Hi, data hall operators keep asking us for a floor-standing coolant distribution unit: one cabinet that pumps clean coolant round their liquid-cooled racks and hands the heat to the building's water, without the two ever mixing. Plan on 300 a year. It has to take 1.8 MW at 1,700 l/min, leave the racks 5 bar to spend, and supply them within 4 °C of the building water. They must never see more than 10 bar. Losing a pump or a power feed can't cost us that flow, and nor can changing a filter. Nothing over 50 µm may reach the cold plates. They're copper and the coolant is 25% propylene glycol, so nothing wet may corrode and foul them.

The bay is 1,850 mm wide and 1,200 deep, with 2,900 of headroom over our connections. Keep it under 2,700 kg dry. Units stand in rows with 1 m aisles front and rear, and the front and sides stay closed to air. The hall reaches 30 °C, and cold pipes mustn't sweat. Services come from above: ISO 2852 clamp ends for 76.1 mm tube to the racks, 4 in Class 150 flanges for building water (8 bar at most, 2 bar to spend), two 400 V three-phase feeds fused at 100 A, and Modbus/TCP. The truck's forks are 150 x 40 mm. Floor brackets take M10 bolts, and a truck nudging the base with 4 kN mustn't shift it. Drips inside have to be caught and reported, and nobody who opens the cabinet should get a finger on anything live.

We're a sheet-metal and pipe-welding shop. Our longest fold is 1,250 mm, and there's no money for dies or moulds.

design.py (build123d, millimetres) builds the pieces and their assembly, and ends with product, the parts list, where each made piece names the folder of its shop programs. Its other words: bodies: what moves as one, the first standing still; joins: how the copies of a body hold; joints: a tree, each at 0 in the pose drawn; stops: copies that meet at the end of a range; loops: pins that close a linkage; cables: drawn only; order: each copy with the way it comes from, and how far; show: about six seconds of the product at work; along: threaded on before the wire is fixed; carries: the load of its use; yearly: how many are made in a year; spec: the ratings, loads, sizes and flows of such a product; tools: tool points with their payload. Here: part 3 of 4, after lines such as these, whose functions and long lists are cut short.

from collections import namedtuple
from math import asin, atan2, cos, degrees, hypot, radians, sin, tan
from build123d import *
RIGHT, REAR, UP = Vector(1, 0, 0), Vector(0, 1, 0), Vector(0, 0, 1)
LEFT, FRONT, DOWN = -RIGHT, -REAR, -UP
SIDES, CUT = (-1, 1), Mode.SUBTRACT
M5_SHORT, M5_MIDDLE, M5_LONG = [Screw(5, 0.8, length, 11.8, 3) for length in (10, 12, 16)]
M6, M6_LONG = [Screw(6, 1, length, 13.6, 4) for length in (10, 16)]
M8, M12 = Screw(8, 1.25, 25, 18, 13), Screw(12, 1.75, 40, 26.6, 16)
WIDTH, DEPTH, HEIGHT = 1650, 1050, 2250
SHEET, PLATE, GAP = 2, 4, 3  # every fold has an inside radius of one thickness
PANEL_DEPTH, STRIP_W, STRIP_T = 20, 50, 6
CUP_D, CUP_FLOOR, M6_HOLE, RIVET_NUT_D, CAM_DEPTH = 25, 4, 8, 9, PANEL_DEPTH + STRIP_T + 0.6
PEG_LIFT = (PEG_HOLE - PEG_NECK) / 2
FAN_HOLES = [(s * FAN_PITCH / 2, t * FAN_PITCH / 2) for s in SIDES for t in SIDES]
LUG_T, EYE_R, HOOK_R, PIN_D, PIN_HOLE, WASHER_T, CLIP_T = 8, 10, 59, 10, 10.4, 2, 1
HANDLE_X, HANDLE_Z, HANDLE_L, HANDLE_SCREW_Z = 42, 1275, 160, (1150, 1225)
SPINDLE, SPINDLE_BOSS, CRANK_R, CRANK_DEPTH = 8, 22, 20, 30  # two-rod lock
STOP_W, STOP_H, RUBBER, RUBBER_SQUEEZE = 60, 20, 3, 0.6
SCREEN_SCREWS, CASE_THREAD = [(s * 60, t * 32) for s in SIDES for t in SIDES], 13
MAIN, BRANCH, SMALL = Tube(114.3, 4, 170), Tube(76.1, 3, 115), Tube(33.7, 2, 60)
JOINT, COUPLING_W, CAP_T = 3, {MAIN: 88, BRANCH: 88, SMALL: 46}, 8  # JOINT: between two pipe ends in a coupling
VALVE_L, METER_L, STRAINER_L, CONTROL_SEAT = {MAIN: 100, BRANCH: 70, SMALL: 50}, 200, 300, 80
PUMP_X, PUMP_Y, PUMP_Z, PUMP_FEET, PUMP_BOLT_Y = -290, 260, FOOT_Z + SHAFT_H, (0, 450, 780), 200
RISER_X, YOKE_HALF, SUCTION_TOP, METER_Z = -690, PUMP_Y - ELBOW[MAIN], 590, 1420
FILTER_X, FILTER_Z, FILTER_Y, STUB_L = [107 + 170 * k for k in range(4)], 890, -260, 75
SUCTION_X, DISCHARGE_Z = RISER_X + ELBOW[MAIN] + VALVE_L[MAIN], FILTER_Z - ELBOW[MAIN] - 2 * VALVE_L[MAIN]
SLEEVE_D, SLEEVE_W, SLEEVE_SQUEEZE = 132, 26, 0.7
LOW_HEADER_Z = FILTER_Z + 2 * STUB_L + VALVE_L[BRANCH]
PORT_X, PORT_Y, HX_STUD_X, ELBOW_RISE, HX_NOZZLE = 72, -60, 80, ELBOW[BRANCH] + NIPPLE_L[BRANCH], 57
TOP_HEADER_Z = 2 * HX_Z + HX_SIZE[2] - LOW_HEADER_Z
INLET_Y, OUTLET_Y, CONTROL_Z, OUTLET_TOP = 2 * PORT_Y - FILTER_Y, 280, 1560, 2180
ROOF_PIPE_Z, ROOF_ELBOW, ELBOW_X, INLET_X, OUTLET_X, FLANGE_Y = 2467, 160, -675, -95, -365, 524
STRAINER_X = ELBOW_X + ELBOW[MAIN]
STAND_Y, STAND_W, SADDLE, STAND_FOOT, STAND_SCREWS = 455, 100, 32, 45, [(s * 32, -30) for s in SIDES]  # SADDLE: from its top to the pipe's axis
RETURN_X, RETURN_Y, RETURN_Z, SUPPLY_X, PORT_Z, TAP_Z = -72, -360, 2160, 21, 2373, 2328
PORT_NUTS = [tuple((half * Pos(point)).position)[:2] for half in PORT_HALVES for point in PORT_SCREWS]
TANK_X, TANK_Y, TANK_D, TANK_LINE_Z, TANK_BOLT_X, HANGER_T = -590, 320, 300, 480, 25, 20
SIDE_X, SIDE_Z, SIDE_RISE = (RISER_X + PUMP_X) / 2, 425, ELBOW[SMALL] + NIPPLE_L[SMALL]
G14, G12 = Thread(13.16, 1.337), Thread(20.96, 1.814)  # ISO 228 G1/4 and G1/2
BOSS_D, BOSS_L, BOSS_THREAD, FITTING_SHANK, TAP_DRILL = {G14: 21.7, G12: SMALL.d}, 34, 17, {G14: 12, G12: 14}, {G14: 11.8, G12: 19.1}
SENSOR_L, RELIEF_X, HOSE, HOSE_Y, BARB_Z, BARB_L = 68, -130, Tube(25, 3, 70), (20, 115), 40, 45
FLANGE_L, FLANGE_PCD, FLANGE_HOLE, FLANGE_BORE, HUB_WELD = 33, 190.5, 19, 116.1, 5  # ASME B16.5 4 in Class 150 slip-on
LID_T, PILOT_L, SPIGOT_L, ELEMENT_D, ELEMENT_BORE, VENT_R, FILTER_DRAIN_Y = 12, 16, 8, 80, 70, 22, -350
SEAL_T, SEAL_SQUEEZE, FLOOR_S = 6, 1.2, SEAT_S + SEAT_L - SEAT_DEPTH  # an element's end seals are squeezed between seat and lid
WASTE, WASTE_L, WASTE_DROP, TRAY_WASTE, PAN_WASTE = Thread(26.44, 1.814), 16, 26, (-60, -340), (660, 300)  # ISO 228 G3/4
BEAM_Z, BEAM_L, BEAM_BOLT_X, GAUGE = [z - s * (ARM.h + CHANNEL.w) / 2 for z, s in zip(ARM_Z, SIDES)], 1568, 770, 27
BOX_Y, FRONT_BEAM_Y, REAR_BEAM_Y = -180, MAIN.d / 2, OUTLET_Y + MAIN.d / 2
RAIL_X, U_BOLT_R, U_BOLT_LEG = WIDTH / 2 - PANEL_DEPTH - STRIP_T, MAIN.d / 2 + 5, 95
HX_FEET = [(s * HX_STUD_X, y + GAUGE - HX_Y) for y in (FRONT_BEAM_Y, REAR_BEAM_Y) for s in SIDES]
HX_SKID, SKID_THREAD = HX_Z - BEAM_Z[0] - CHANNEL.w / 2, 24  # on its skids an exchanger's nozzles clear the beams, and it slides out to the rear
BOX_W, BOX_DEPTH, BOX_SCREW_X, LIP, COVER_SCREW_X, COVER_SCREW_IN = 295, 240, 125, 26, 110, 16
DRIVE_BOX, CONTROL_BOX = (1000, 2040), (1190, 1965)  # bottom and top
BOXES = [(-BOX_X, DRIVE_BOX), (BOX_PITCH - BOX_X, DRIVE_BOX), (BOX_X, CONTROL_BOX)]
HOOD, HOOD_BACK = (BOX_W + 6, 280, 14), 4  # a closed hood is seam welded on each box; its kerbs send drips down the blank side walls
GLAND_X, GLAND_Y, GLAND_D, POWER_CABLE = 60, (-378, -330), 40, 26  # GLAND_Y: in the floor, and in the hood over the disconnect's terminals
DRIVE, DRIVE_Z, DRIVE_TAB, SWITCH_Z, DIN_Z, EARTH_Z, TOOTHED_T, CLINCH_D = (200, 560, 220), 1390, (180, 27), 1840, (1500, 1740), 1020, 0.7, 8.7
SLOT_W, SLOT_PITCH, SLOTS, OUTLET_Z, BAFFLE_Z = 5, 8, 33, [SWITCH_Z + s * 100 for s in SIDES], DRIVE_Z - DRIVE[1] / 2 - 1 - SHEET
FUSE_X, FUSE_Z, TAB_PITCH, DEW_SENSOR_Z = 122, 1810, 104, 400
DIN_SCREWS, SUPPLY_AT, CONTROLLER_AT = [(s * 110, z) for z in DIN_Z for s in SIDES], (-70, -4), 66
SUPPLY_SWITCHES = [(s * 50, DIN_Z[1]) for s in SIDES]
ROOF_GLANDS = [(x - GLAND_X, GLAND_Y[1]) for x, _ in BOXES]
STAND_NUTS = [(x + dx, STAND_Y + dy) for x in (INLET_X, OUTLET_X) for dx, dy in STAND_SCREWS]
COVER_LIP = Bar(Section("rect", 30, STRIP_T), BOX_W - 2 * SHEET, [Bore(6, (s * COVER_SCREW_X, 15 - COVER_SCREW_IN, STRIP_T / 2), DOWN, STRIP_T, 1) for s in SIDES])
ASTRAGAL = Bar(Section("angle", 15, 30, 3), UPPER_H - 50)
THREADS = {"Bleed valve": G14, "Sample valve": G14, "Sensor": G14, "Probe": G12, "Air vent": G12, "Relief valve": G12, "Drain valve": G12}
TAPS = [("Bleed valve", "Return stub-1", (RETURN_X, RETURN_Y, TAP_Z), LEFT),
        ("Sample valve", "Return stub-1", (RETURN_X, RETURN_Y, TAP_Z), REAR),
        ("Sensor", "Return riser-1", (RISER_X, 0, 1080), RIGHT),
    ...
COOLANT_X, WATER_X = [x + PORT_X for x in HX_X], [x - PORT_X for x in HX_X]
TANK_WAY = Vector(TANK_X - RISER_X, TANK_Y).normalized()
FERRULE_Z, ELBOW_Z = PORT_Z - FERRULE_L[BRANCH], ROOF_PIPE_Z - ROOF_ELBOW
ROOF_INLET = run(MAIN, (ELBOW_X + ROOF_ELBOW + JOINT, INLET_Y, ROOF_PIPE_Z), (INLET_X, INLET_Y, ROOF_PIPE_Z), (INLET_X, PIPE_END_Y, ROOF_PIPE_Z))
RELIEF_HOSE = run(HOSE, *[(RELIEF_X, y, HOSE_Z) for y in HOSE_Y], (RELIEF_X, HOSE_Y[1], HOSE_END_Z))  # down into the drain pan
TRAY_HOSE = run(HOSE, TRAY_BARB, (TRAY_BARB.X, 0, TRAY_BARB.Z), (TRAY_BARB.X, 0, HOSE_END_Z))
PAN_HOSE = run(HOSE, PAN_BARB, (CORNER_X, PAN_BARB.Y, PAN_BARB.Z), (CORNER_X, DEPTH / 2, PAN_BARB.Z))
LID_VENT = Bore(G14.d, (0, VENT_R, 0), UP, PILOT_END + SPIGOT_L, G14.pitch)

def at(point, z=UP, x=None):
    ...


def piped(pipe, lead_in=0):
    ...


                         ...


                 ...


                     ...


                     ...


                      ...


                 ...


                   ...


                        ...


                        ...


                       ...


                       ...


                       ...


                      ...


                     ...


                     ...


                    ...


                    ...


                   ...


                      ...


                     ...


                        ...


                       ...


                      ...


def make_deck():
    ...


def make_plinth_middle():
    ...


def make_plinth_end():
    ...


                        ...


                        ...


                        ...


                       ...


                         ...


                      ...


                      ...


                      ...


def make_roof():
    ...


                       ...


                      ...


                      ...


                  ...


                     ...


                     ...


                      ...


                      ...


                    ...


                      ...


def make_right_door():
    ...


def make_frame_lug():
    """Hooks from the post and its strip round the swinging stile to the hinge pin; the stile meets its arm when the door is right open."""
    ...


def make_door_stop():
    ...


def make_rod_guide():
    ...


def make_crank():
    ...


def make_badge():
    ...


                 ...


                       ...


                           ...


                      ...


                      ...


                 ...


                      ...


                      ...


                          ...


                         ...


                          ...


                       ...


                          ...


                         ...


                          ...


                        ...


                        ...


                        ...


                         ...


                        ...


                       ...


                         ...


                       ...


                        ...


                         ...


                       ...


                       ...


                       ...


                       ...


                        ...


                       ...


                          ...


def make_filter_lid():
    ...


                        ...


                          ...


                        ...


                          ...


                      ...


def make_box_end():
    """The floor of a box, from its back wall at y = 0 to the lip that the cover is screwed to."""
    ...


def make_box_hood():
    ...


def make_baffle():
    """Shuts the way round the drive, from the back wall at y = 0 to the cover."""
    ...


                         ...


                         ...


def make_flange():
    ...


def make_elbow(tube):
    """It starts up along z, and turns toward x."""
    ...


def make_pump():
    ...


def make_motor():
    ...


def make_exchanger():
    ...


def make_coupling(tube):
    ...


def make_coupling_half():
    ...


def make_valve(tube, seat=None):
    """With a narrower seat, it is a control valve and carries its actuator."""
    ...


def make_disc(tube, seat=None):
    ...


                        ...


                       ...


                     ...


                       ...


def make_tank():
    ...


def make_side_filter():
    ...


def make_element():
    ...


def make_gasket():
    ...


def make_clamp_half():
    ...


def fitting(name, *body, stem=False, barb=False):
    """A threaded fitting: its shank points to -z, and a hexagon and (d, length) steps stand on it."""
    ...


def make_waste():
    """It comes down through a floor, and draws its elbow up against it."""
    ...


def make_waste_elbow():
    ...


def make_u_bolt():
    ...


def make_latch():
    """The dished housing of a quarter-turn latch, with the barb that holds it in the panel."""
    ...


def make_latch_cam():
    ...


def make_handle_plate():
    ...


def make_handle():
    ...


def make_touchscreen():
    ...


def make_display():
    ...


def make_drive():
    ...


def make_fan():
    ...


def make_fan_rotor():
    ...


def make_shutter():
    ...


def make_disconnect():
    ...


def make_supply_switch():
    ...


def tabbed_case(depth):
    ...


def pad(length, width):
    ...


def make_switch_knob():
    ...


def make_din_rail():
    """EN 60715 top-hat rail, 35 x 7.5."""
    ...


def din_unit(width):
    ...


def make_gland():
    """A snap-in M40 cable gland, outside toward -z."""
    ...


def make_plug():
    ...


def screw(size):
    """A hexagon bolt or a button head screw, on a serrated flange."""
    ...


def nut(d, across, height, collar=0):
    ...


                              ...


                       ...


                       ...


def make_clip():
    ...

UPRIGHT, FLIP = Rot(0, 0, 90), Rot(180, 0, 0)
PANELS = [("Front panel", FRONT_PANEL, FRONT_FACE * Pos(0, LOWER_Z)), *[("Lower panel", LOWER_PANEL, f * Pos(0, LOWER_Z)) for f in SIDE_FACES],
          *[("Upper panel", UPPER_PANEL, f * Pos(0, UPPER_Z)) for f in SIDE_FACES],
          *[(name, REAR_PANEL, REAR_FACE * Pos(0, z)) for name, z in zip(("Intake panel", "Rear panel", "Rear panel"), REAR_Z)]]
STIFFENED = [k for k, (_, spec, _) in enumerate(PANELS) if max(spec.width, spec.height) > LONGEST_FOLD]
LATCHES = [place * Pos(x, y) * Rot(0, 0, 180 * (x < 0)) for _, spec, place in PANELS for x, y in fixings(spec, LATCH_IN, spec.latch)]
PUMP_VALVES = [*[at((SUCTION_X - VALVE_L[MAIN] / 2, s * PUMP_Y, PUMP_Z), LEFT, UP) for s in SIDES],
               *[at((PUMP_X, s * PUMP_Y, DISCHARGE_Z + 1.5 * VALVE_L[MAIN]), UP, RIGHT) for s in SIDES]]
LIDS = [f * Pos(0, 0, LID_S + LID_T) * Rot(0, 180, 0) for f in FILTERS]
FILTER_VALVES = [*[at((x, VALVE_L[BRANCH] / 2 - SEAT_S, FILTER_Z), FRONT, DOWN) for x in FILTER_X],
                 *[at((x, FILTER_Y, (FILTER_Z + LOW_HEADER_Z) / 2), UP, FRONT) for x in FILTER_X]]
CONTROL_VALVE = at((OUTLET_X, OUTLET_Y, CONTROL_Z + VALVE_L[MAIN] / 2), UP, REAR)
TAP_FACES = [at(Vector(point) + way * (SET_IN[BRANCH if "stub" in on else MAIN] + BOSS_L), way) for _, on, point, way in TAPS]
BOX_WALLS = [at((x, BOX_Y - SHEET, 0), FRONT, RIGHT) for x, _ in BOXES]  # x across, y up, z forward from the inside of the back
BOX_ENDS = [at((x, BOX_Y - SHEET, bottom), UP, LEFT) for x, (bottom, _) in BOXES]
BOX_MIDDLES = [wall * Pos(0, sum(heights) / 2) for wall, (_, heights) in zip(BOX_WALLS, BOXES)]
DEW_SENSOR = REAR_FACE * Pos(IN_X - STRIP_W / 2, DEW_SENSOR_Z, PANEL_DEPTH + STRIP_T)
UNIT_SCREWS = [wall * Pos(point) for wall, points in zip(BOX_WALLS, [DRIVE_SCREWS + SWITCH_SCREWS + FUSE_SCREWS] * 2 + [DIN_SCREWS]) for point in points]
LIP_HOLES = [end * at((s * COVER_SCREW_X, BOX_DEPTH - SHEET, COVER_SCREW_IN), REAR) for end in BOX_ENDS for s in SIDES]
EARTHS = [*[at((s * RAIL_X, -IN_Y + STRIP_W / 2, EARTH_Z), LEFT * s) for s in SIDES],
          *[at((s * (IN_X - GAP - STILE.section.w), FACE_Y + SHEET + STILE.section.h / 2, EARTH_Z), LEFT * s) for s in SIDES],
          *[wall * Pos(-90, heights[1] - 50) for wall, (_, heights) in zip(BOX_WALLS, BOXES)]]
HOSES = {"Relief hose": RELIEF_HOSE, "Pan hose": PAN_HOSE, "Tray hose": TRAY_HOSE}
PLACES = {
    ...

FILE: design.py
    "Port ferrule": [Pos(SUPPLY_X, FILTER_Y, FERRULE_Z), Pos(RETURN_X, RETURN_Y, FERRULE_Z)],
    "Flange": [at((x, FLANGE_Y - FLANGE_L, ROOF_PIPE_Z), REAR, RIGHT) for x in (INLET_X, OUTLET_X)],
    "Pipe stand": [Pos(x, STAND_Y, HEIGHT) for x in (INLET_X, OUTLET_X)], "Stand screw": [Pos(x, y, HEIGHT + PLATE) for x, y in STAND_NUTS],
    "Hose clip": [at(hose.origin + hose.route[1].normalized() * 6, hose.route[1]) for hose in HOSES.values()],
    "Roof elbow": [Pos(ELBOW_X, INLET_Y, ELBOW_Z)],
    "Pump valve": PUMP_VALVES, "Pump valve disc": PUMP_VALVES, "Filter valve": FILTER_VALVES, "Filter valve disc": FILTER_VALVES,

    "Control valve": [CONTROL_VALVE], "Control valve disc": [CONTROL_VALVE],
    "Check valve": [Pos(PUMP_X, s * PUMP_Y, DISCHARGE_Z + VALVE_L[MAIN] / 2) for s in SIDES],
    "Flow meter": [Pos(RISER_X, 0, METER_Z + METER_L / 2)], "Strainer": [at((STRAINER_X + STRAINER_L / 2, INLET_Y, TOP_HEADER_Z), RIGHT, DOWN)],
    "Tank": [Pos(TANK_X, TANK_Y, SUCTION_TOP + JOINT)], "Side filter": [Pos(SIDE_X, 0, SIDE_Z + SIDE_RISE + JOINT)],
    "Main coupling": [at((RISER_X, 0, SUCTION_TOP + JOINT / 2), UP, FRONT), at((OUTLET_X, OUTLET_Y, OUTLET_TOP + JOINT / 2), UP, REAR),
                      at((ELBOW_X, INLET_Y, ELBOW_Z - JOINT / 2), UP, REAR),
                      at(ROOF_INLET.origin + LEFT * JOINT / 2, RIGHT, FRONT.rotate(Axis.X, -30))],
    "Branch coupling": [at((x, PORT_Y, z + s * (ELBOW_RISE + JOINT / 2)), UP, REAR) for z, s in ((LOW_HEADER_Z, 1), (TOP_HEADER_Z, -1)) for x in COOLANT_X + WATER_X],
    "Small coupling": [at((TANK_X, TANK_Y, SUCTION_TOP + JOINT / 2), UP, REAR),
                       *[at((SIDE_X, 0, z + s * (SIDE_RISE + JOINT / 2)), UP, FRONT) for z, s in ((SIDE_Z, 1), (FILTER_Z, -1))]],
    **{name: [face * FLIP for face, tap in zip(TAP_FACES, TAPS) if THREADS[tap[0]] == thread] for name, thread in (("Small boss", G14), ("Large boss", G12))},
    **{name: [face for face, tap in zip(TAP_FACES, TAPS) if tap[0] == name] for name in THREADS},
    "Drive shell": [box * Pos(0, 0, -SHEET) for box in BOX_MIDDLES[:2]], "Control shell": [BOX_MIDDLES[2] * Pos(0, 0, -SHEET)],

    "Drive cover": [box * Pos(0, 0, BOX_DEPTH) * Rot(0, 180, 0) for box in BOX_MIDDLES[:2]], "Control cover": [BOX_MIDDLES[2] * Pos(0, 0, BOX_DEPTH) * Rot(0, 180, 0)],
    "Box end": BOX_ENDS, "Baffle": [end * Pos(0, 0, BAFFLE_Z - DRIVE_BOX[0]) for end in BOX_ENDS[:2]],
    "Box hood": [Pos(x, BOX_Y + HOOD_BACK - HOOD[1] / 2, top) for x, (_, top) in BOXES],
    "Cover lip": [wall * Pos(0, top - COVER_LIP.section.w / 2, BOX_DEPTH - SHEET - STRIP_T / 2) for wall, (_, (_, top)) in zip(BOX_WALLS, BOXES)],
    "Clinch nut": [hole * Pos(0, 0, -SHEET) * FLIP for hole in UNIT_SCREWS + LIP_HOLES + [Pos(x, y, HEIGHT) for x, y in STAND_NUTS + PORT_NUTS]],
    "Box screw": [wall * Pos(s * BOX_SCREW_X, z) for wall in BOX_WALLS for s in SIDES for z in BEAM_Z],
    "Unit screw": [hole * Pos(0, 0, 3) for hole in UNIT_SCREWS[:-len(DIN_SCREWS)]] + [hole * Pos(0, 0, 1) for hole in UNIT_SCREWS[-len(DIN_SCREWS):]],
    "Cover screw": [wall * Pos(s * COVER_SCREW_X, z - t * COVER_SCREW_IN, BOX_DEPTH) for wall, (_, heights) in zip(BOX_WALLS, BOXES) for z, t in zip(heights, SIDES) for s in SIDES],
    "Drive": [wall * Pos(0, DRIVE_Z) for wall in BOX_WALLS[:2]], "Disconnect": [wall * Pos(0, SWITCH_Z) for wall in BOX_WALLS[:2]],
    "Switch knob": [wall * Pos(0, SWITCH_Z, BOX_DEPTH - SHEET) for wall in BOX_WALLS[:2]],
    "DIN rail": [BOX_WALLS[2] * Pos(0, z) for z in DIN_Z], "Controller": [BOX_WALLS[2] * Pos(CONTROLLER_AT, DIN_Z[0])],
    "Power supply": [BOX_WALLS[2] * Pos(x, DIN_Z[0]) for x in SUPPLY_AT],
    **{name: [BOX_WALLS[2] * Pos(*point, z) for point in SUPPLY_SWITCHES] for name, z in (("Supply switch", 0), ("Supply knob", BOX_DEPTH - SHEET))},
    "Control fuse": [wall * Pos(FUSE_X, FUSE_Z) for wall in BOX_WALLS[:2]],
    "Dew point sensor": [DEW_SENSOR], "Sensor screw": [DEW_SENSOR * Pos(0, s * TAB_PITCH / 2, 3) for s in SIDES],
    "Gland": [*[Pos(x + s * GLAND_X, GLAND_Y[0], bottom) for x, (bottom, _) in BOXES for s in SIDES],
              *[Pos(x + s * GLAND_X, GLAND_Y[1], top + SHEET) * FLIP for x, (_, top) in BOXES for s in SIDES], *[Pos(x, y, HEIGHT) * FLIP for x, y in ROOF_GLANDS]],
    "Earth stud": EARTHS, "Earth nut": [place * Pos(0, 0, 3 + TOOTHED_T) for place in EARTHS],
}
PLACES["Bleed valve"] += [lid * Pos(LID_VENT.at) * FLIP for lid in LIDS]


def put(name, piece):
    return [place * piece for place in PLACES[name]]


if __name__ == "__main__":
    m6, m8 = screw(M6), screw(M8)
    assembly = Compound(children=[
        *put("Deck", make_deck()),  # Deck
        *put("Fork channel", make_fork_channel()),  # Fork channel
        *put("Plinth middle", make_plinth_middle()),  # Plinth middle
        *put("Plinth end", make_plinth_end()),  # Plinth end
        *put("Sill", make_sill()),  # Sill
        *put("Bearer", make_bearer()),  # Bearer
        *put("Packer", make_packer()),  # Packer
        *put("Post", make_post()),  # Post
        *put("Top rail", make_top_rail()),  # Top rail
        *put("Low rail", make_low_rail()),  # Low rail
        *put("Side rail", make_side_rail()),  # Side rail
        *put("Lower strip", make_lower_strip()),  # Lower strip
        *put("Upper strip", make_upper_strip()),  # Upper strip
        *put("Rear strip", make_rear_strip()),  # Rear strip
        *put("Shelf rail", make_shelf_rail()),  # Shelf rail
        *put("Frame lug", make_frame_lug()),  # Frame lug
        *put("Door stop", make_door_stop()),  # Door stop
        *put("Door pad", pad(STOP_W - 10, STOP_H - 4)),  # Door pad
        *put("Plug", make_plug()),  # Plug
        *put("Box beam", make_box_beam()),  # Box beam
        *put("Front beam", make_front_beam()),  # Front beam
        *put("Rear beam", make_rear_beam()),  # Rear beam
        *put("Top beam", make_top_beam()),  # Top beam
        *put("Beam bolt", m8),  # Beam bolt
        *put("Beam nut", nut(8, 13, 6.8, 2.4)),  # Beam nut
        *put("Low arm", make_low_arm()),  # Low arm
        *put("Top arm", make_top_arm()),  # Top arm
        *put("Arm bolt", m8),  # Arm bolt
        *put("Header hanger", make_header_hanger()),  # Header hanger
        *put("Hanger screw", m6),  # Hanger screw
        *put("Drain pan", make_drain_pan()),  # Drain pan
        *put("Pan side", make_pan_side()),  # Pan side
        *put("Filter tray", make_filter_tray()),  # Filter tray
        *put("Tray front", make_tray_front()),  # Tray front
        *put("Tray back", make_tray_back()),  # Tray back
        *put("Tray screw", m6),  # Tray screw
        *put("Waste", make_waste()),  # Waste
        *put("Waste elbow", make_waste_elbow()),  # Waste elbow
        *put("Pan hose", piped(PAN_HOSE)),  # Pan hose
        *put("Tray hose", piped(TRAY_HOSE)),  # Tray hose
        *put("Front panel", make_front_panel()),  # Front panel
        *put("Lower panel", make_lower_panel()),  # Lower panel
        *put("Upper panel", make_upper_panel()),  # Upper panel
        *put("Intake panel", make_intake_panel()),  # Intake panel
        *put("Rear panel", make_rear_panel()),  # Rear panel
        *put("Stiffener", make_stiffener()),  # Stiffener
        *put("Screw cup", make_screw_cup()),  # Screw cup
        *put("Panel peg", make_panel_peg()),  # Panel peg
        *put("Panel screw", m6),  # Panel screw
        *put("Latch", make_latch()),  # Latch
        *put("Latch cam", make_latch_cam()),  # Latch cam
        *put("Roof", make_roof()),  # Roof
        *put("Roof screw", m6),  # Roof screw
        *put("Rivet nut", ring(6, RIVET_NUT_D, 13)),  # Rivet nut
        *put("Port seal", make_port_seal()),  # Port seal
        *put("Port plate", make_port_plate()),  # Port plate
        *put("Port screw", screw(M6_LONG)),  # Port screw
        *put("Fan", make_fan()),  # Fan
        *put("Fan rotor", make_fan_rotor()),  # Fan rotor
        *put("Shutter", make_shutter()),  # Shutter
        *put("Fan screw", screw(M5_LONG)),  # Fan screw
        *put("Left door", make_left_door()),  # Left door
        *put("Right door", make_right_door()),  # Right door
        *put("Stile", make_stile()),  # Stile
        *put("Astragal", make_astragal()),  # Astragal
        *put("Door seal", pad(ASTRAGAL.length, 9)),  # Door seal
        *put("Door rib", make_door_rib()),  # Door rib
        *put("Hinge washer", ring(10.5, 20, WASHER_T)),  # Hinge washer
        *put("Hinge pin", make_hinge_pin()),  # Hinge pin
        *put("Clip", make_clip()),  # Clip
        *put("Rod guide", make_rod_guide()),  # Rod guide
        *put("Handle plate", make_handle_plate()),  # Handle plate
        *put("Handle", make_handle()),  # Handle
        *put("Crank", make_crank()),  # Crank
        *put("Door screw", screw(M5_SHORT)),  # Door screw
        *put("Case screw", screw(M5_MIDDLE)),  # Case screw
        *put("Washer", ring(5.3, 15, 1)),  # Washer
        *put("Touchscreen", make_touchscreen()),  # Touchscreen
        *put("Display", make_display()),  # Display
        *put("Badge", make_badge()),  # Badge
        *put("Pump", make_pump()),  # Pump
        *put("Motor", make_motor()),  # Motor
        *put("Pump bolt", screw(M12)),  # Pump bolt
        *put("Exchanger", make_exchanger()),  # Exchanger
        *put("Foot bolt", m8),  # Foot bolt
        *put("Nut", nut(10, 16, 8.4, 3)),  # Nut
        *put("U bolt", make_u_bolt()),  # U bolt
        *put("Suction branch", make_suction_branch()),  # Suction branch
        *put("Tank line", make_tank_line()),  # Tank line
        *put("Filter header", make_filter_header()),  # Filter header
        *put("Low header", make_low_header()),  # Low header
        *put("Supply header", make_supply_header()),  # Supply header
        *put("Inlet header", make_inlet_header()),  # Inlet header
        *put("Outlet header", make_outlet_header()),  # Outlet header
        *put("Supply stub", make_supply_stub()),  # Supply stub
        *put("Return stub", make_return_stub()),  # Return stub
        *put("Return bend", make_return_bend()),  # Return bend
        *put("Return riser", make_return_riser()),  # Return riser
        *put("Inlet riser", make_inlet_riser()),  # Inlet riser
        *put("Outlet leg", make_outlet_leg()),  # Outlet leg
        *put("Outlet riser", make_outlet_riser()),  # Outlet riser
        *put("Roof inlet", make_roof_inlet()),  # Roof inlet
        *put("Roof outlet", make_roof_outlet()),  # Roof outlet
        *put("Lower rod", make_lower_rod()),  # Lower rod
        *put("Upper rod", make_upper_rod()),  # Upper rod
        *put("Rod tip", make_rod_tip()),  # Rod tip
        *put("Yoke", make_yoke()),  # Yoke
        *put("Main elbow", make_elbow(MAIN)),  # Main elbow
        *put("Pump spool", make_pump_spool()),  # Pump spool
        *put("Coupling seal", ring(MAIN.d - 2 * SLEEVE_SQUEEZE, SLEEVE_D, SLEEVE_W)),  # Coupling seal
        *put("Coupling half", make_coupling_half()),  # Coupling half
        *put("Side line", make_side_line()),  # Side line
        *put("Side valve", make_valve(SMALL)),  # Side valve
        *put("Side valve disc", make_disc(SMALL)),  # Side valve disc
        *put("Small elbow", make_elbow(SMALL)),  # Small elbow
        *put("Small nipple", make_small_nipple()),  # Small nipple
        *put("Stub", make_stub()),  # Stub
        *put("Port stub", make_port_stub()),  # Port stub
        *put("Long stub", make_long_stub()),  # Long stub
        *put("Branch elbow", make_elbow(BRANCH)),  # Branch elbow
        *put("Branch nipple", make_branch_nipple()),  # Branch nipple
        *put("Header cap", make_header_cap()),  # Header cap
        *put("Filter seat", make_filter_seat()),  # Filter seat
        *put("Filter shell", make_filter_shell()),  # Filter shell
        *put("Main ferrule", make_main_ferrule()),  # Main ferrule
        *put("Filter lid", make_filter_lid()),  # Filter lid
        *put("Lid handle", make_lid_handle()),  # Lid handle
        *put("Element", make_element()),  # Element
        *put("Element seal", ring(ELEMENT_BORE - 1.6, ELEMENT_D, SEAL_T)),  # Element seal
        *put("Gasket", make_gasket()),  # Gasket
        *put("Clamp half", make_clamp_half()),  # Clamp half
        *put("Port ferrule", make_port_ferrule()),  # Port ferrule
        *put("Flange", make_flange()),  # Flange
        *put("Pipe stand", make_pipe_stand()),  # Pipe stand
        *put("Stand screw", m6),  # Stand screw
        *put("Roof elbow", make_roof_elbow()),  # Roof elbow
        *put("Pump valve", make_valve(MAIN)),  # Pump valve
        *put("Pump valve disc", make_disc(MAIN)),  # Pump valve disc
        *put("Filter valve", make_valve(BRANCH)),  # Filter valve
        *put("Filter valve disc", make_disc(BRANCH)),  # Filter valve disc
        *put("Control valve", make_valve(MAIN, CONTROL_SEAT)),  # Control valve
        *put("Control valve disc", make_disc(MAIN, CONTROL_SEAT)),  # Control valve disc
        *put("Check valve", make_check_valve()),  # Check valve
        *put("Flow meter", make_flow_meter()),  # Flow meter
        *put("Strainer", make_strainer()),  # Strainer
        *put("Tank", make_tank()),  # Tank
        *put("Side filter", make_side_filter()),  # Side filter
        *put("Main coupling", make_coupling(MAIN)),  # Main coupling
        *put("Branch coupling", make_coupling(BRANCH)),  # Branch coupling
        *put("Small coupling", make_coupling(SMALL)),  # Small coupling
        *put("Small boss", make_small_boss()),  # Small boss
        *put("Large boss", make_large_boss()),  # Large boss
        *put("Bleed valve", fitting("Bleed valve", (13, 24), (8, 36))),  # Bleed valve
        *put("Sample valve", fitting("Sample valve", (17, 42), (10, 68))),  # Sample valve
        *put("Sensor", fitting("Sensor", (18, 55), (12, SENSOR_L), stem=True)),  # Sensor
        *put("Probe", fitting("Probe", (26, 55), (12, SENSOR_L), stem=True)),  # Probe
        *put("Air vent", fitting("Air vent", (26, 70), (12, 85))),  # Air vent
        *put("Relief valve", fitting("Relief valve", (26, 80), (18, 105), barb=True)),  # Relief valve
        *put("Relief hose", piped(RELIEF_HOSE)),  # Relief hose
        *put("Hose clip", ring(HOSE.d - 0.6, HOSE.d + 2, 9)),  # Hose clip
        *put("Drain valve", fitting("Drain valve", (26, 50), (16, 75))),  # Drain valve
        *put("Drive shell", make_drive_shell()),  # Drive shell
        *put("Control shell", make_control_shell()),  # Control shell
        *put("Drive cover", make_drive_cover()),  # Drive cover
        *put("Control cover", make_control_cover()),  # Control cover
        *put("Box end", make_box_end()),  # Box end
        *put("Box hood", make_box_hood()),  # Box hood
        *put("Cover lip", make_cover_lip()),  # Cover lip
        *put("Baffle", make_baffle()),  # Baffle
        *put("Clinch nut", make_clinch_nut()),  # Clinch nut
        *put("Box screw", m6),  # Box screw
        *put("Unit screw", m6),  # Unit screw
        *put("Cover screw", m6),  # Cover screw
        *put("Drive", make_drive()),  # Drive
        *put("Disconnect", make_disconnect()),  # Disconnect
        *put("Switch knob", make_switch_knob()),  # Switch knob
        *put("Control fuse", tabbed_case(62)),  # Control fuse
        *put("DIN rail", make_din_rail()),  # DIN rail
        *put("Controller", din_unit(72)),  # Controller
        *put("Power supply", din_unit(65)),  # Power supply
        *put("Supply switch", make_supply_switch()),  # Supply switch
        *put("Supply knob", make_switch_knob()),  # Supply knob
        *put("Dew point sensor", tabbed_case(30)),  # Dew point sensor
        *put("Sensor screw", m6),  # Sensor screw
        *put("Gland", make_gland()),  # Gland
        *put("Earth stud", make_earth_stud()),  # Earth stud
        *put("Toothed washer", ring(6.4, 11, TOOTHED_T)),  # Toothed washer
        *put("Earth nut", nut(6, 10, 5.2)),  # Earth nut
    ])


def ids(name, *numbers):
    """The names of a piece's copies: those numbered, or all."""
    return [f"{name}-{k}" for k in numbers or range(1, len(PLACES[name]) + 1)]


def made(material, finish, names):
    return {name: {"folder": name.lower().replace(" ", "_"), "material": material, "finish": finish} for name in names.split(", ")}


def bought(names, what, material=None, finish=None, **more):
    look = {"material": material, "finish": finish or material} if material else {}
    return {name: {"bought": what, **look, **more} for name in names.split(", ")}


def thread(male, d, pitch, start, end):
    return {"male": male, "d": d, "pitch": pitch, "from": start, "to": end}


def screws(names, size, finish="zinc steel"):
    return bought(names, f"serrated flange {'bolt' if size.d > 6 else 'screw'} M{size.d}x{size.length}", "bolt steel 23MnB4", finish,
                  threads=[thread(True, size.d, size.pitch, [0, 0, 0], [0, 0, -size.length])])


def join(how, first, second, numbers):
    """Each copy of first in turn to the copy of second with that number; a dash skips a copy."""
    return [[copy, f"{second}-{k}", how] for copy, k in zip(ids(first), numbers) if k != "-"]


def step(way, *copies, **more):
    """One step of assembly for each list of copies, from a direction or along a path from its place outward."""
    motion = {"path": way} if isinstance(way, list) else {"from": way, "travel": 2700}
    return [{"put": names, **motion, **more} for names in copies]


def axial(sign, name, *numbers):
    """Steps that put copies on along their own z axes."""
    return [s for copy in ids(name, *numbers) for s in step(place_of(copy).z_axis.direction * sign, [copy])]


def place_of(copy):
    name, _, number = copy.rpartition("-")
    return PLACES[name][int(number) - 1]


def group(name, first, steps, way):
    """A sub-assembly that is built on the bench, then put in."""
    return [{"group": name, "steps": [{"put": [first]}, *steps]}, *step(way, ["@" + name])]


def unit(first, second, *numbers):
    return ids(first, *numbers) + ids(second, *numbers)


def hinge(name, on, moves, place, axis, limit=None, **more):
    return {"name": name, "type": "hinge", "on": on, "moves": moves, "at": place, "axis": axis, **({"range": [0, limit]} if limit else {}), **more}


def cable(d, finish, *points):
    """A cable through these points, which lie on the frame unless they name a body first."""
    bodies, spots = zip(*[(p[0], Vector(p[1])) if len(tuple(p)) == 2 else ("frame", Vector(p)) for p in points])
    ways = [(b - a).normalized() for a, b in zip(spots[:1] + spots, spots[1:] + spots[-1:])]
    return {"d": d, "finish": finish, "through": [list(entry) for entry in zip(bodies, spots, ways)]}


def gland(box, side, top):
    """Three points through a box's gland, from outside in."""
    x, heights = BOXES[box]
    return [(x + side * GLAND_X, GLAND_Y[top], heights[top] + k * (1 if top else -1)) for k in (45, 0, -25)]


BLACK, STAINLESS = "#1a1a1c paint", "stainless steel 304"
pieces = {
    **made("mild steel S235", BLACK, "Deck, Fork channel, Plinth middle, Plinth end, Sill, Bearer, Post, Top rail, Low rail, Side rail, Lower strip, Upper strip, "
           "Rear strip, Shelf rail, Door stop, Box beam, Front beam, Rear beam, Top beam, Low arm, Top arm, Stiffener, Screw cup, Panel peg, Astragal, Rod guide, Port plate"),
    **made("structural steel S355", BLACK, "Frame lug, Stile, Door rib"),
    **made("steel DC01", BLACK, "Front panel, Lower panel, Upper panel, Intake panel, Rear panel, Roof, Left door, Right door"),
    **made("steel DC01", "light grey paint", "Drive shell, Control shell, Drive cover, Control cover, Box end, Box hood, Baffle"),
    **made("mild steel S235", "light grey paint", "Cover lip"), **made("rubber EPDM", "black rubber", "Port seal"),
    **made("mild steel S235", "zinc steel", "Crank, Lower rod, Upper rod, Rod tip, Packer"),
    **made("steel C45", "zinc steel", "Hinge pin"),
    **made("acrylic", "#d81422 plastic", "Badge"),
    **made(STAINLESS, "stainless steel", "Drain pan, Pan side, Filter tray, Tray front, Tray back, Yoke, Pump spool, Suction branch, Tank line, Side line, Small nipple, "
           "Stub, Port stub, Long stub, Branch nipple, Filter header, Low header, Supply header, Inlet header, Outlet header, Supply stub, Return stub, Return bend, "
           "Return riser, Inlet riser, Outlet leg, Outlet riser, Roof inlet, Roof outlet, Header cap, Filter seat, Filter shell, Filter lid, Lid handle, "
           "Pipe stand, Header hanger, Small boss, Large boss"),
    **{name: {"bought": what, "material": STAINLESS, "finish": "stainless steel"} for name, what in (
        *[(name + " elbow", f"EN 10253 weld elbow {tube.d} x {tube.wall}, 90 degrees") for name, tube in (("Main", MAIN), ("Branch", BRANCH), ("Small", SMALL))],
        ("Main ferrule", "ISO 2852 weld ferrule 114.3"), ("Port ferrule", "ISO 2852 weld ferrule 76.1"), ("Flange", "ASME B16.5 slip-on flange 4 in Class 150"))},
    **bought("Pump", PUMP := "sealless magnet-drive pump 1893 l/min 7.7 bar with motor 400 V 37 kW", STAINLESS, "stainless steel", grams=130000),
    **bought("Motor", PUMP, "cast iron", "#2c3540 paint", grams=260000),

    **bought("Exchanger", "two-pass brazed plate heat exchanger 667 kW, 16 bar, Cv 60", "stainless steel 316", "stainless steel", grams=170000,
             threads=[thread(False, 8, 1.25, [x, y, -HX_SKID], [x, y, SKID_THREAD - HX_SKID]) for x, y in HX_FEET]),
    **bought("Pump valve, Pump valve disc", "three-piece butterfly valve DN100, weld ends, EPDM seat, notched lever, Cv 600", STAINLESS, "stainless steel"),
    **bought("Filter valve, Filter valve disc", "three-piece butterfly valve DN65, weld ends, EPDM seat, notched lever, Cv 250", STAINLESS, "stainless steel"),
    **bought("Side valve, Side valve disc", "three-piece butterfly valve DN25, weld ends, EPDM seat, lockable notched lever, Cv 25", STAINLESS, "stainless steel"),
    # Wide open it takes a third of the primary loop's 1.5 bar
    **bought("Control valve", CONTROL := "three-piece control valve DN100, weld ends, EPDM seat 80, equal percentage, Cv 190, with worm actuator 24 V 12 W",
             STAINLESS, "stainless steel", grams=8000),
    **bought("Control valve disc", CONTROL, STAINLESS, "stainless steel"),
    **bought("Check valve", "three-piece spring check valve DN100, weld ends, EPDM seat, drain plug, Cv 280", STAINLESS, "stainless steel"),
    **bought("Flow meter", "ultrasonic flow meter DN100 between weld flanges, 24 V 3 W", STAINLESS, "stainless steel", grams=7000),
    **bought("Strainer", "T strainer DN100, 200 micron, with blow-down valve, Cv 300", STAINLESS, "stainless steel", grams=14000),
    **bought("Tank", "expansion tank 35 l, 10 bar, EPDM bladder", STAINLESS, "stainless steel", grams=11000,
             threads=[thread(False, 8, 1.25, *[[s * TANK_BOLT_X, REAR_BEAM_Y - TANK_Y - k, BEAM_Z[0] - SUCTION_TOP - JOINT] for k in (0, HANGER_T)]) for s in SIDES]),
    **bought("Side filter", "side-stream filter 0.2 micron with bleed screw and a flow limiter of 11 l/min", STAINLESS, "stainless steel", grams=4000),
    **bought("Element", CARTRIDGE := "filter element 80 x 245, 44 micron mesh, with end seals", "stainless steel 316", "stainless steel"),
    **bought("Element seal", CARTRIDGE, "rubber EPDM", "black rubber"),
    **bought("Gasket", "ISO 2852 clamp gasket 114.3", "rubber EPDM", "black rubber"),
    **bought("Clamp half", "ISO 2852 two-bolt clamp 130", STAINLESS, "stainless steel"),
    **bought("Coupling half", "flexible grooved pipe clamp 4 in, two bolts, 20 bar", STAINLESS, "stainless steel"),
    **bought("Coupling seal", "grooved coupling gasket 4 in", "rubber EPDM", "black rubber"),
    **bought("Roof elbow", "elbow DN100, 90 degrees, with tangents", STAINLESS, "stainless steel"),
    **{name: {"bought": f"pipe grip clamp {tube.d}, EPDM sleeve, 16 bar", "material": STAINLESS, "finish": "stainless steel", "grams": grams}
       for name, tube, grams in (("Main coupling", MAIN, 1400), ("Branch coupling", BRANCH, 1100), ("Small coupling", SMALL, 200))},
    # Filled to 0.8 bar, the filter header stands at 8 bar at full duty; the controller slows the pump above that, and stops it when no rack takes flow
    **{name: {"bought": what + ", with EPDM sealing ring", "material": "stainless steel 316", "finish": "stainless steel",
              "threads": [thread(True, *THREADS[name], [0, 0, 0], [0, 0, -FITTING_SHANK[THREADS[name]]])]}
       for name, what in (("Bleed valve", "bleed valve G1/4"), ("Sample valve", "sampling valve G1/4"), ("Sensor", "pressure and temperature sensor G1/4 24 V"),
                          ("Probe", "pH and conductivity sensor G1/2 24 V"), ("Air vent", "automatic air vent G1/2"),
                          ("Relief valve", "relief valve G1/2, 9 bar"), ("Drain valve", "fill and drain valve G1/2"))},
    **bought("Relief hose, Pan hose, Tray hose", "hose 19 x 25", "rubber EPDM", "black rubber"), **bought("Hose clip", "ear clip 25", STAINLESS, "stainless steel"),
    **bought("Waste", "flat waste G3/4, with EPDM washer", STAINLESS, "stainless steel", threads=[thread(True, *WASTE, [0, 0, 0], [0, 0, -WASTE_L])]),
    **bought("Waste elbow", "hose elbow G3/4 x 19", STAINLESS, "stainless steel", threads=[thread(False, *WASTE, [0, 0, 0], [0, 0, -WASTE_L])]),
    **bought("Door pad", "self-adhesive rubber pad 50 x 16 x 3", "rubber EPDM", "black rubber"), **bought("Door seal", "self-adhesive foam strip 9 x 3", "foam", "black rubber"),
    **bought("U bolt", "U-bolt M10 for 114.3", STAINLESS, "stainless steel",
             threads=[thread(True, 10, 1.5, [s * U_BOLT_R, U_BOLT_LEG - 45, 0], [s * U_BOLT_R, U_BOLT_LEG, 0]) for s in SIDES]),
    **bought("Latch, Latch cam", "snap-in quarter-turn latch, recessed", "PA6", "black plastic"),
    **bought("Handle plate", LOCK := "cabinet lever handle with a 90 degree detent", "zinc", "#303032 paint",
             threads=[thread(False, 5, 0.8, [0, z - HANDLE_Z, 0], [0, z - HANDLE_Z, -8.9]) for z in HANDLE_SCREW_Z]),
    **bought("Handle", LOCK, "zinc", "#303032 paint", threads=[thread(False, 5, 0.8, [0, 0, CRANK_DEPTH + PLATE - 0.2], [0, 0, CRANK_DEPTH + PLATE - 12])]),
    **bought("Touchscreen", HMI := "touch panel 5.7 in, LED backlight, 24 V 6 W", "PC-ABS V0", "#060606 plastic",
             threads=[thread(False, 5, 0.8, [x, y, 0], [x, y, -CASE_THREAD]) for x, y in SCREEN_SCREWS]),
    **bought("Display", HMI, "glass", "#cfe4f2 plastic"),
    **bought("Drive", "variable frequency drive 400 V 37 kW, DC choke, IP20, for air to 50 C, with its own fan 150 CFM", "PC-ABS V0", "dark grey plastic", grams=28000),
    **bought("Fan", FAN := "fan 280 x 80, 24 V 105 W 1100 CFM 200 Pa, with finger guard", "PBT-GF30 V0", "black plastic", grams=2200,
             threads=[thread(False, 5, 0.8, [x, y, 0], [x, y, -CASE_THREAD]) for x, y in FAN_HOLES]),
    **bought("Fan rotor", FAN, "PBT-GF30 V0", "black plastic"),
    **bought("Shutter", "back-draught shutter 250, gravity flaps", "PC-ABS V0", "black plastic"),
    **bought("Disconnect", FUSED := "switch disconnector 400 V, 3 poles, with 100 A fuses, IP20", "PA6-GF30 V0", "grey plastic", grams=3000),
    **bought("Switch knob", FUSED, "PA6-GF30 V0", "red plastic"),
    **bought("Control fuse", "fuse holder 400 V, 2 poles, with 6 A fuses, IP20", "PA6-GF30 V0", "grey plastic", grams=150),
    **bought("DIN rail", "DIN rail 35 x 7.5 x 250", "galvanised steel DX51D", "zinc steel"),
    **bought("Controller", "programmable controller 24 V 15 W, Modbus/TCP, with rail clip", "PC-ABS V0", "grey plastic", grams=900),
    **bought("Power supply", "power supply 400 V to 24 V 480 W, decoupled and current-limited output, with rail clip", "PC-ABS V0", "blue plastic", grams=900),
    **bought("Supply switch", ISOLATOR := "switch disconnector 400 V 16 A, 2 poles, IP20, with rail clip", "PA6-GF30 V0", "grey plastic", grams=200),
    **bought("Supply knob", ISOLATOR, "PA6-GF30 V0", "red plastic"),
    **bought("Dew point sensor", "room temperature and humidity sensor 24 V", "PC-ABS V0", "white plastic", grams=100),
    **bought("Gland", "snap-in cable gland M40, IP66", "PA6 V0", "black plastic"),
    **bought("Plug", "tube end plug 40 x 40", "LDPE", "#030303 plastic"),
    **bought("Earth stud", "weld stud M6x16 for the earth wire", STAINLESS, "stainless steel", threads=[thread(True, 6, 1, [0, 0, 3], [0, 0, 16])]),
    **bought("Toothed washer", "toothed lock washer DIN 6798 A 6.4", STAINLESS, "stainless steel"),
    **bought("Rivet nut", "rivet nut M6, knurled, flush head", "cold-heading steel C10C", "zinc steel", threads=[thread(False, 6, 1, [0, 0, 0], [0, 0, 13])]),
    **bought("Washer", "wide washer ISO 7093 5", STAINLESS, "stainless steel"),
    **screws("Panel screw, Roof screw", M6, "blackened steel"), **screws("Port screw", M6_LONG, "blackened steel"),
    **screws("Box screw, Unit screw, Cover screw, Stand screw, Hanger screw, Tray screw, Sensor screw", M6),
    **screws("Door screw", M5_SHORT), **screws("Case screw", M5_MIDDLE), **screws("Fan screw", M5_LONG), **screws("Beam bolt, Arm bolt, Foot bolt", M8), **screws("Pump bolt", M12),
    **bought("Nut", "ISO7040 M10"), **bought("Beam nut", "ISO7040 M8"), **bought("Earth nut", "ISO4032 M6"),
    **bought("Hinge washer", "NYLON M10"), **bought("Clinch nut", "CLINCH M6"), **bought("Clip", "DIN6799 8"),
}

PANEL_IDS = [copy for name in dict.fromkeys(name for name, _, _ in PANELS) for copy in ids(name)]
BOSS_IDS = [("Small boss" if THREADS[tap[0]] == G14 else "Large boss") + f"-{sum(THREADS[t[0]] == THREADS[tap[0]] for t in TAPS[:k + 1])}" for k, tap in enumerate(TAPS)]
FITTING_IDS = [f"{tap[0]}-{sum(t[0] == tap[0] for t in TAPS[:k + 1])}" for k, tap in enumerate(TAPS)]
SHELL_IDS, COVER_IDS = ids("Drive shell") + ids("Control shell"), ids("Drive cover") + ids("Control cover")
BOX_NUTS = [range(1, 9), range(9, 17), range(17, 21)]  # the clinch nuts and unit screws of each box
ROOF_NUTS = range(27, 39)
TURNING = [(fixed, moving, k) for fixed, moving in (*[(kind + " valve", kind + " valve disc") for kind in ("Pump", "Filter", "Side", "Control")],
                                                    ("Latch", "Latch cam"), ("Disconnect", "Switch knob"), ("Supply switch", "Supply knob"))
           for k in range(1, len(PLACES[fixed]) + 1)]

# The frame is MIG welded, stiffeners are stitch welded, and the pipework is TIG welded under an argon purge.
welds = [("Fork channel", "Deck", "11"), ("Plinth middle", "Deck", "11"), ("Plinth end", "Deck", "1111"), ("Plinth end", "Fork channel", "1212"), ("Sill", "Deck", "11"),
         ("Bearer", "Sill", "111"), ("Bearer", "Sill", "222"), ("Post", "Deck", "1111"), ("Post", "Top rail", "1122"), ("Post", "Low rail", "11"),
         ("Post", "Side rail", "1212"), ("Side rail", "Top rail", "--11"), ("Side rail", "Top rail", "--22"), ("Lower strip", "Post", "134221"),
         ("Upper strip", "Post", "1342"), ("Rear strip", "Post", "34"), ("Shelf rail", "Upper strip", "1313"), ("Shelf rail", "Upper strip", "2424"),
         ("Frame lug", "Post", "111222"), ("Frame lug", "Upper strip", "111444"), ("Door stop", "Low rail", "1"), ("Door stop", "Top rail", "-1"),
         ("Stiffener", "Front panel", "11"), ("Stiffener", "Upper panel", "--1122"), ("Stiffener", "Intake panel", "------11"), ("Stiffener", "Rear panel", "-" * 8 + "1122"),
         ("Stiffener", "Roof", "-" * 12 + "11"), ("Tray front", "Filter tray", "1"), ("Tray back", "Filter tray", "1"), ("Rod tip", "Lower rod", "1"), ("Rod tip", "Upper rod", "-1"),
         ("Stile", "Left door", "1"), ("Stile", "Right door", "-11"), ("Astragal", "Left door", "1"), ("Door rib", "Left door", "111"), ("Door rib", "Right door", "---111"),
         ("Door rib", "Stile", "111222"), ("Pan side", "Drain pan", "11"), ("Rod guide", "Right door", "11"),
         ("Earth stud", "Upper strip", "14"), ("Earth stud", "Stile", "--12"),
         ("Earth stud", "Drive shell", "----12"), ("Earth stud", "Control shell", "------1"), ("Baffle", "Drive shell", "12"),
         *[(name, *shell) for name in ("Box end", "Cover lip", "Box hood") for shell in (("Drive shell", "12"), ("Control shell", "--1"))],
         ("Main elbow", "Yoke", "1122"), ("Pump valve", "Main elbow", "1234"), ("Check valve", "Pump valve", "34"), ("Suction branch", "Yoke", "1"),
         ("Side line", "Suction branch", "1-1"), ("Side line", "Yoke", "-2"), ("Side valve", "Side line", "123"), ("Side valve", "Tank line", "--1"),
         ("Small elbow", "Side valve", "12"), ("Small nipple", "Small elbow", "12"), ("Filter header", "Yoke", "2"), ("Header hanger", "Filter header", "11"), ("Stub", "Filter header", "1111"),
         ("Stub", "Filter valve", "123456785678"), ("Filter seat", "Filter valve", "1234"), ("Filter shell", "Filter seat", "1234"), ("Main ferrule", "Filter shell", "1234"),
         ("Pump spool", "Pump valve", "12"), ("Pump spool", "Check valve", "--12"), ("Stub", "Filter shell", "----1234"), ("Stub", "Low header", "-" * 8 + "1111"),
         ("Port stub", "Low header", "111"), ("Port stub", "Supply header", "---111"), ("Port stub", "Inlet header", "------111"), ("Long stub", "Outlet header", "111"),
         ("Port stub", "Branch elbow", range(1, 10)), ("Long stub", "Branch elbow", range(10, 13)), ("Branch nipple", "Branch elbow", range(1, 13)), ("Lid handle", "Filter lid", "1234"),
         ("Header cap", "Filter header", "1"), ("Header cap", "Low header", "-1---1"), ("Header cap", "Supply header", "--1---1"), ("Header cap", "Inlet header", "---1"),
         ("Header cap", "Outlet header", "----1"), ("Header cap", "Return bend", "-------1"), ("Supply stub", "Supply header", "1"), ("Supply stub", "Port ferrule", "1"),
         ("Return stub", "Return bend", "1"), ("Return stub", "Port ferrule", "2"), ("Flow meter", "Return bend", "1"), ("Flow meter", "Return riser", "1"),
         ("Strainer", "Inlet header", "1"), ("Strainer", "Main elbow", "5"), ("Inlet riser", "Main elbow", "5"),
         ("Outlet header", "Main elbow", "6"), ("Outlet leg", "Main elbow", "6"), ("Control valve", "Outlet leg", "1"),
         ("Control valve", "Outlet riser", "1"), ("Roof inlet", "Flange", "1"), ("Roof outlet", "Flange", "2"),
         ("Roof inlet", "Pipe stand", "1"), ("Roof outlet", "Pipe stand", "2")]
# Two-bolt clamps draw the filters' lids on to their ferrules, and key into the grooves at the pumps; grip couplings bite into plain pipe ends.
clamps = [("Main coupling", "Suction branch", "1"), ("Main coupling", "Return riser", "1"), ("Main coupling", "Outlet riser", "-1"), ("Main coupling", "Roof outlet", "-1"),
          ("Main coupling", "Inlet riser", "--1"), ("Main coupling", "Roof elbow", "--11"), ("Main coupling", "Roof inlet", "---1"),
          ("Branch coupling", "Exchanger", "123" * 4), ("Branch coupling", "Branch nipple", (1, 2, 3, 10, 11, 12, *range(4, 10))),
          ("Small coupling", "Tank", "1"), ("Small coupling", "Tank line", "1"), ("Small coupling", "Side filter", "-11"), ("Small coupling", "Small nipple", "-12"),
          ("Clamp half", "Main ferrule", "11223344"), ("Clamp half", "Filter lid", "11223344"), ("Coupling half", "Pump spool", "11223344"), ("Coupling half", "Pump", "1122" * 2),
          ("Controller", "DIN rail", "1"), ("Power supply", "DIN rail", "11"), ("Supply switch", "DIN rail", "22"), *[("Hose clip", hose, "-" * k + "1") for k, hose in enumerate(HOSES)]]
joins = [*[j for row in welds for j in join("weld", *row)], *[j for row in clamps for j in join("clamp", *row)],
         *[[boss, tap[1], "weld"] for boss, tap in zip(BOSS_IDS, TAPS)],
         *[[copy, PANEL_IDS[k // 2], how] for name, how in (("Screw cup", "weld"), ("Panel peg", "weld"), ("Latch", "snap")) for k, copy in enumerate(ids(name))],
         *join("snap", "Gland", "Box end", "112233"), *join("snap", "Gland", "Box hood", "-" * 6 + "112233"), *join("snap", "Gland", "Roof", "-" * 12 + "111"),
         *[[f"Clinch nut-{k}", box, "press"] for box, numbers in zip([*SHELL_IDS, "Roof-1"], [*BOX_NUTS, ROOF_NUTS]) for k in numbers],
         *join("press", "Clinch nut", "Box end", "-" * 20 + "112233"), *join("press", "Plug", "Top rail", "1122"),
         *join("glue", "Element seal", "Element", "1234" * 2), *join("press", "Element seal", "Filter lid", "1234"), *join("press", "Coupling seal", "Pump", "1212"),
         *join("press", "Relief hose", "Relief valve", "1"), *join("press", "Pan hose", "Waste elbow", "1"), *join("press", "Tray hose", "Waste elbow", "2"),
         *join("crimp", "Rivet nut", "Top rail", "11112222"), *join("crimp", "Rivet nut", "Low rail", "-" * 8 + "111"),
         *join("glue", "Door pad", "Door stop", "12"), *join("glue", "Door seal", "Astragal", "1"),
         *join("glue", "Badge", "Right door", "1"), *join("glue", "Display", "Touchscreen", "1"), *join("rests", "Drain pan", "Deck", "1")]


def tapped(*pipes, fitted=True):
    """Steps that weld the bosses of these pipes in, and screw their fittings in."""
    return [s for names in (BOSS_IDS, FITTING_IDS)[:1 + fitted] for copy, tap in zip(names, TAPS) if tap[1] in pipes for s in step(tap[3], [copy])]


def earthed(k, way=FRONT):
    return step([EARTHS[k - 1].z_axis.direction * 30, way * 300], *[ids(name, k) for name in ("Earth stud", "Toothed washer", "Earth nut")])


def bolted(*numbers):
    """Steps that bolt beam ends to the shelf rails."""
    return [s for k in numbers for s in step([UP * 30, REAR * 40, (RIGHT, LEFT)[k % 2] * 200], ids("Beam bolt", k)) + step([DOWN * 22, FRONT * 1000], ids("Beam nut", k))]


def clamped(name, lift, *numbers):
    """Steps that bring clamp halves in from the nearer of front and rear, and close them on their rims."""
    return [s for copy in ids(name, *numbers) for place in [place_of(copy)]
            for s in step([place.y_axis.direction * lift, (FRONT, REAR)[place.position.Y > 0] * 500], [copy])]


def behind_door(s, lift):
    """The way out for a hinge piece: clear of its lug, back, toward the middle, and up."""
    return [*([UP * lift] if lift else []), REAR * 38, LEFT * s * 69, UP * 1600]


def box_steps(k):
    """Clinch nuts are pressed into shell and floor before the box is welded."""
    floor = group(f"box end {k + 1}", f"Box end-{k + 1}", step(REAR, ids("Clinch nut", 21 + 2 * k, 22 + 2 * k)), DOWN)
    return group(f"box {k + 1}", SHELL_IDS[k], [*step(REAR, ids("Clinch nut", *BOX_NUTS[k])), *floor, *step(FRONT, ids("Cover lip", k + 1) + ids("Baffle")[k:k + 1]),
                                                *step(UP, ids("Box hood", k + 1)), *earthed(5 + k), *axial(-1, "Gland", *[2 * k + n for n in (1, 2, 7, 8)])], FRONT)


def hosed(k, way):
    """Steps that push a hose on to its barb from this side; k is the number of its clip."""
    return group(f"hose {k}", f"{list(HOSES)[k - 1]}-1", axial(-1, "Hose clip", k), way)


def valves(kind, *numbers):
    return [unit(kind + " valve", kind + " valve disc", k) for k in numbers]


def branches(way, toward, stubs, *numbers):
    """Steps that weld three branches on a header: stubs and elbows from one way, nipples from the exchangers' side."""
    return step(way, stubs, ids("Branch elbow", *numbers)) + step(toward, ids("Branch nipple", *numbers))


def panel_steps(k):
    outward, pair = -PANELS[k][2].z_axis.direction, (2 * k + 1, 2 * k + 2)
    ribs = [ids("Stiffener", *[2 * STIFFENED.index(k) + n for n in (1, 2)])] if k in STIFFENED else []
    steps = group(f"panel {k + 1}", PANEL_IDS[k], step(-outward, *ribs, ids("Screw cup", *pair), ids("Panel peg", *pair)), [UP * PEG_LIFT, outward * 300])
    steps += step(outward, ids("Panel screw", *pair))
    for n in pair:  # the cam, turned open, is hooked through the hole
        latch = LATCHES[n - 1]
        steps += step([outward * 20, latch.y_axis.direction * -11.3, outward * 60], unit("Latch", "Latch cam", n), turn={"at": latch.position, "axis": -outward, "angle": 90})
    return steps


order = [
    {"group": "frame", "steps": [
        {"put": ["Deck-1"]}, *step(DOWN, ids("Fork channel"), ids("Plinth middle"), ids("Plinth end")), *step(UP, ids("Sill"), ids("Bearer"), ids("Post"), ids("Low rail")),
        *step(UP, ids("Side rail", 1, 2), ids("Top rail"), ids("Side rail", 3, 4)), *axial(-1, "Lower strip"), *axial(-1, "Upper strip"), *axial(-1, "Rear strip"),
        *step([RIGHT * 70, UP * 1200], ids("Shelf rail", 1, 3)), *step([LEFT * 70, UP * 1200], ids("Shelf rail", 2, 4)), *step(FRONT, ids("Door stop")),
        *[s for side, numbers in ((-1, (1, 2, 3)), (1, (4, 5, 6))) for s in step([LEFT * side * 20, FRONT * 200], ids("Frame lug", *numbers))],
        *earthed(1), *earthed(2), *axial(1, "Plug"), *step(UP, ids("Rivet nut", *range(1, 9))), *step([REAR * 20, UP * 2000], ids("Rivet nut", 9, 10, 11)),
        *step(FRONT, ids("Door pad")), *step([FRONT * 30, LEFT * 200, REAR * 300], ids("Dew point sensor"), ids("Sensor screw")),
        *group("pan outlet", "Waste elbow-1", hosed(2, RIGHT), DOWN)]},
    {"put": ["@frame"]},
    *group("pan", "Drain pan-1", axial(1, "Pan side"), LEFT), *step(UP, ids("Waste", 1), ids("Packer")),
    *step(REAR, unit("Pump", "Motor", 1), unit("Pump", "Motor", 2)), *step(UP, ids("Pump bolt")), *axial(1, "Coupling seal"),
    *group("suction", "Yoke-1", [*step(FRONT, ids("Main elbow", 1)), *step(REAR, ids("Main elbow", 2)), *step(UP, ids("Suction branch")),
                                 *step(TANK_WAY, ids("Side line", 3), *valves("Side", 3), ids("Tank line")),
                                 *step(RIGHT, ids("Side line", 1), *valves("Side", 1), ids("Small elbow", 1), *valves("Pump", 1, 2), ids("Pump spool", 1, 2)),
                                 *step(UP, ids("Small nipple", 1)), *tapped("Yoke-1", *ids("Pump spool", 1, 2))], LEFT),
    *clamped("Coupling half", 70, 1, 2, 3, 4),
    *group("tray", "Filter tray-1", [*step(FRONT, ids("Tray front")), *step(REAR, ids("Tray back")), *step(UP, ids("Waste", 2)), *step(DOWN, ids("Waste elbow", 2)), *hosed(3, REAR)],
           [REAR * 60, UP * 2300]), *step([REAR * 60, UP * 2000], ids("Tray screw")),
    *step(UP, ids("Small coupling", 1, 2), ["Tank-1", "Side filter-1"], ["Small coupling-3"]), *step([UP * 60, RIGHT * 20, UP * 2000], ids("Main coupling", 1)),
    *group("filter bank", "Yoke-2", [
        *step(FRONT, ids("Main elbow", 3)), *step(REAR, ids("Main elbow", 4)), *step(DOWN, *valves("Pump", 3, 4), ids("Check valve"), ids("Pump spool", 3, 4)),
        *step(LEFT, ids("Side line", 2), *valves("Side", 2), ids("Small elbow", 2)), *step(DOWN, ids("Small nipple", 2)),
        *step(RIGHT, ids("Filter header"), ids("Header cap", 1)), *step(UP, ids("Header hanger")),
        *step(FRONT, ids("Stub", 1, 2, 3, 4), *valves("Filter", 1, 2, 3, 4), ids("Filter seat"), ids("Filter shell"), ids("Main ferrule")),
        *step(UP, ids("Stub", 5, 6, 7, 8), *valves("Filter", 5, 6, 7, 8), ids("Stub", 9, 10, 11, 12), ids("Low header")), *axial(1, "Header cap", 2, 6),
        *branches(REAR, UP, ids("Port stub", 1, 2, 3), 1, 2, 3), *tapped("Filter header-1", "Low header-1", *ids("Filter shell"), *ids("Pump spool", 3, 4)), *hosed(1, REAR)], UP),
    *clamped("Coupling half", 70, 5, 6, 7, 8),
    *step(UP, ids("Low arm")), *step([DOWN * 30, REAR * 700], ids("Hanger screw")), *step([DOWN * 160, FRONT * 400], ids("U bolt", 3, 4)), *step(UP, ids("Nut", 5, 6, 7, 8)),
    *step(RIGHT, ids("Rear beam")), *bolted(7, 8), *step(REAR, ids("Beam bolt", 11, 12)),
    *group("outlet", "Outlet header-1", [*step(RIGHT, ids("Header cap", 5)), *branches(FRONT, UP, ids("Long stub"), 10, 11, 12), *step(LEFT, ids("Main elbow", 6)),
                                         *step(UP, ids("Outlet leg"), *valves("Control", 1), ids("Outlet riser")), *tapped("Outlet header-1")], UP),
    *step(FRONT, ids("U bolt", 2)), *step(REAR, ids("Nut", 3, 4)),
    *step(RIGHT, ids("Front beam")), *bolted(5, 6), *step(UP, ids("Branch coupling", *range(1, 7)), ids("Exchanger")),
    *step([DOWN * 28, REAR * 60, RIGHT * 1200], ids("Foot bolt")), *step(UP, ids("Branch coupling", *range(7, 13))),
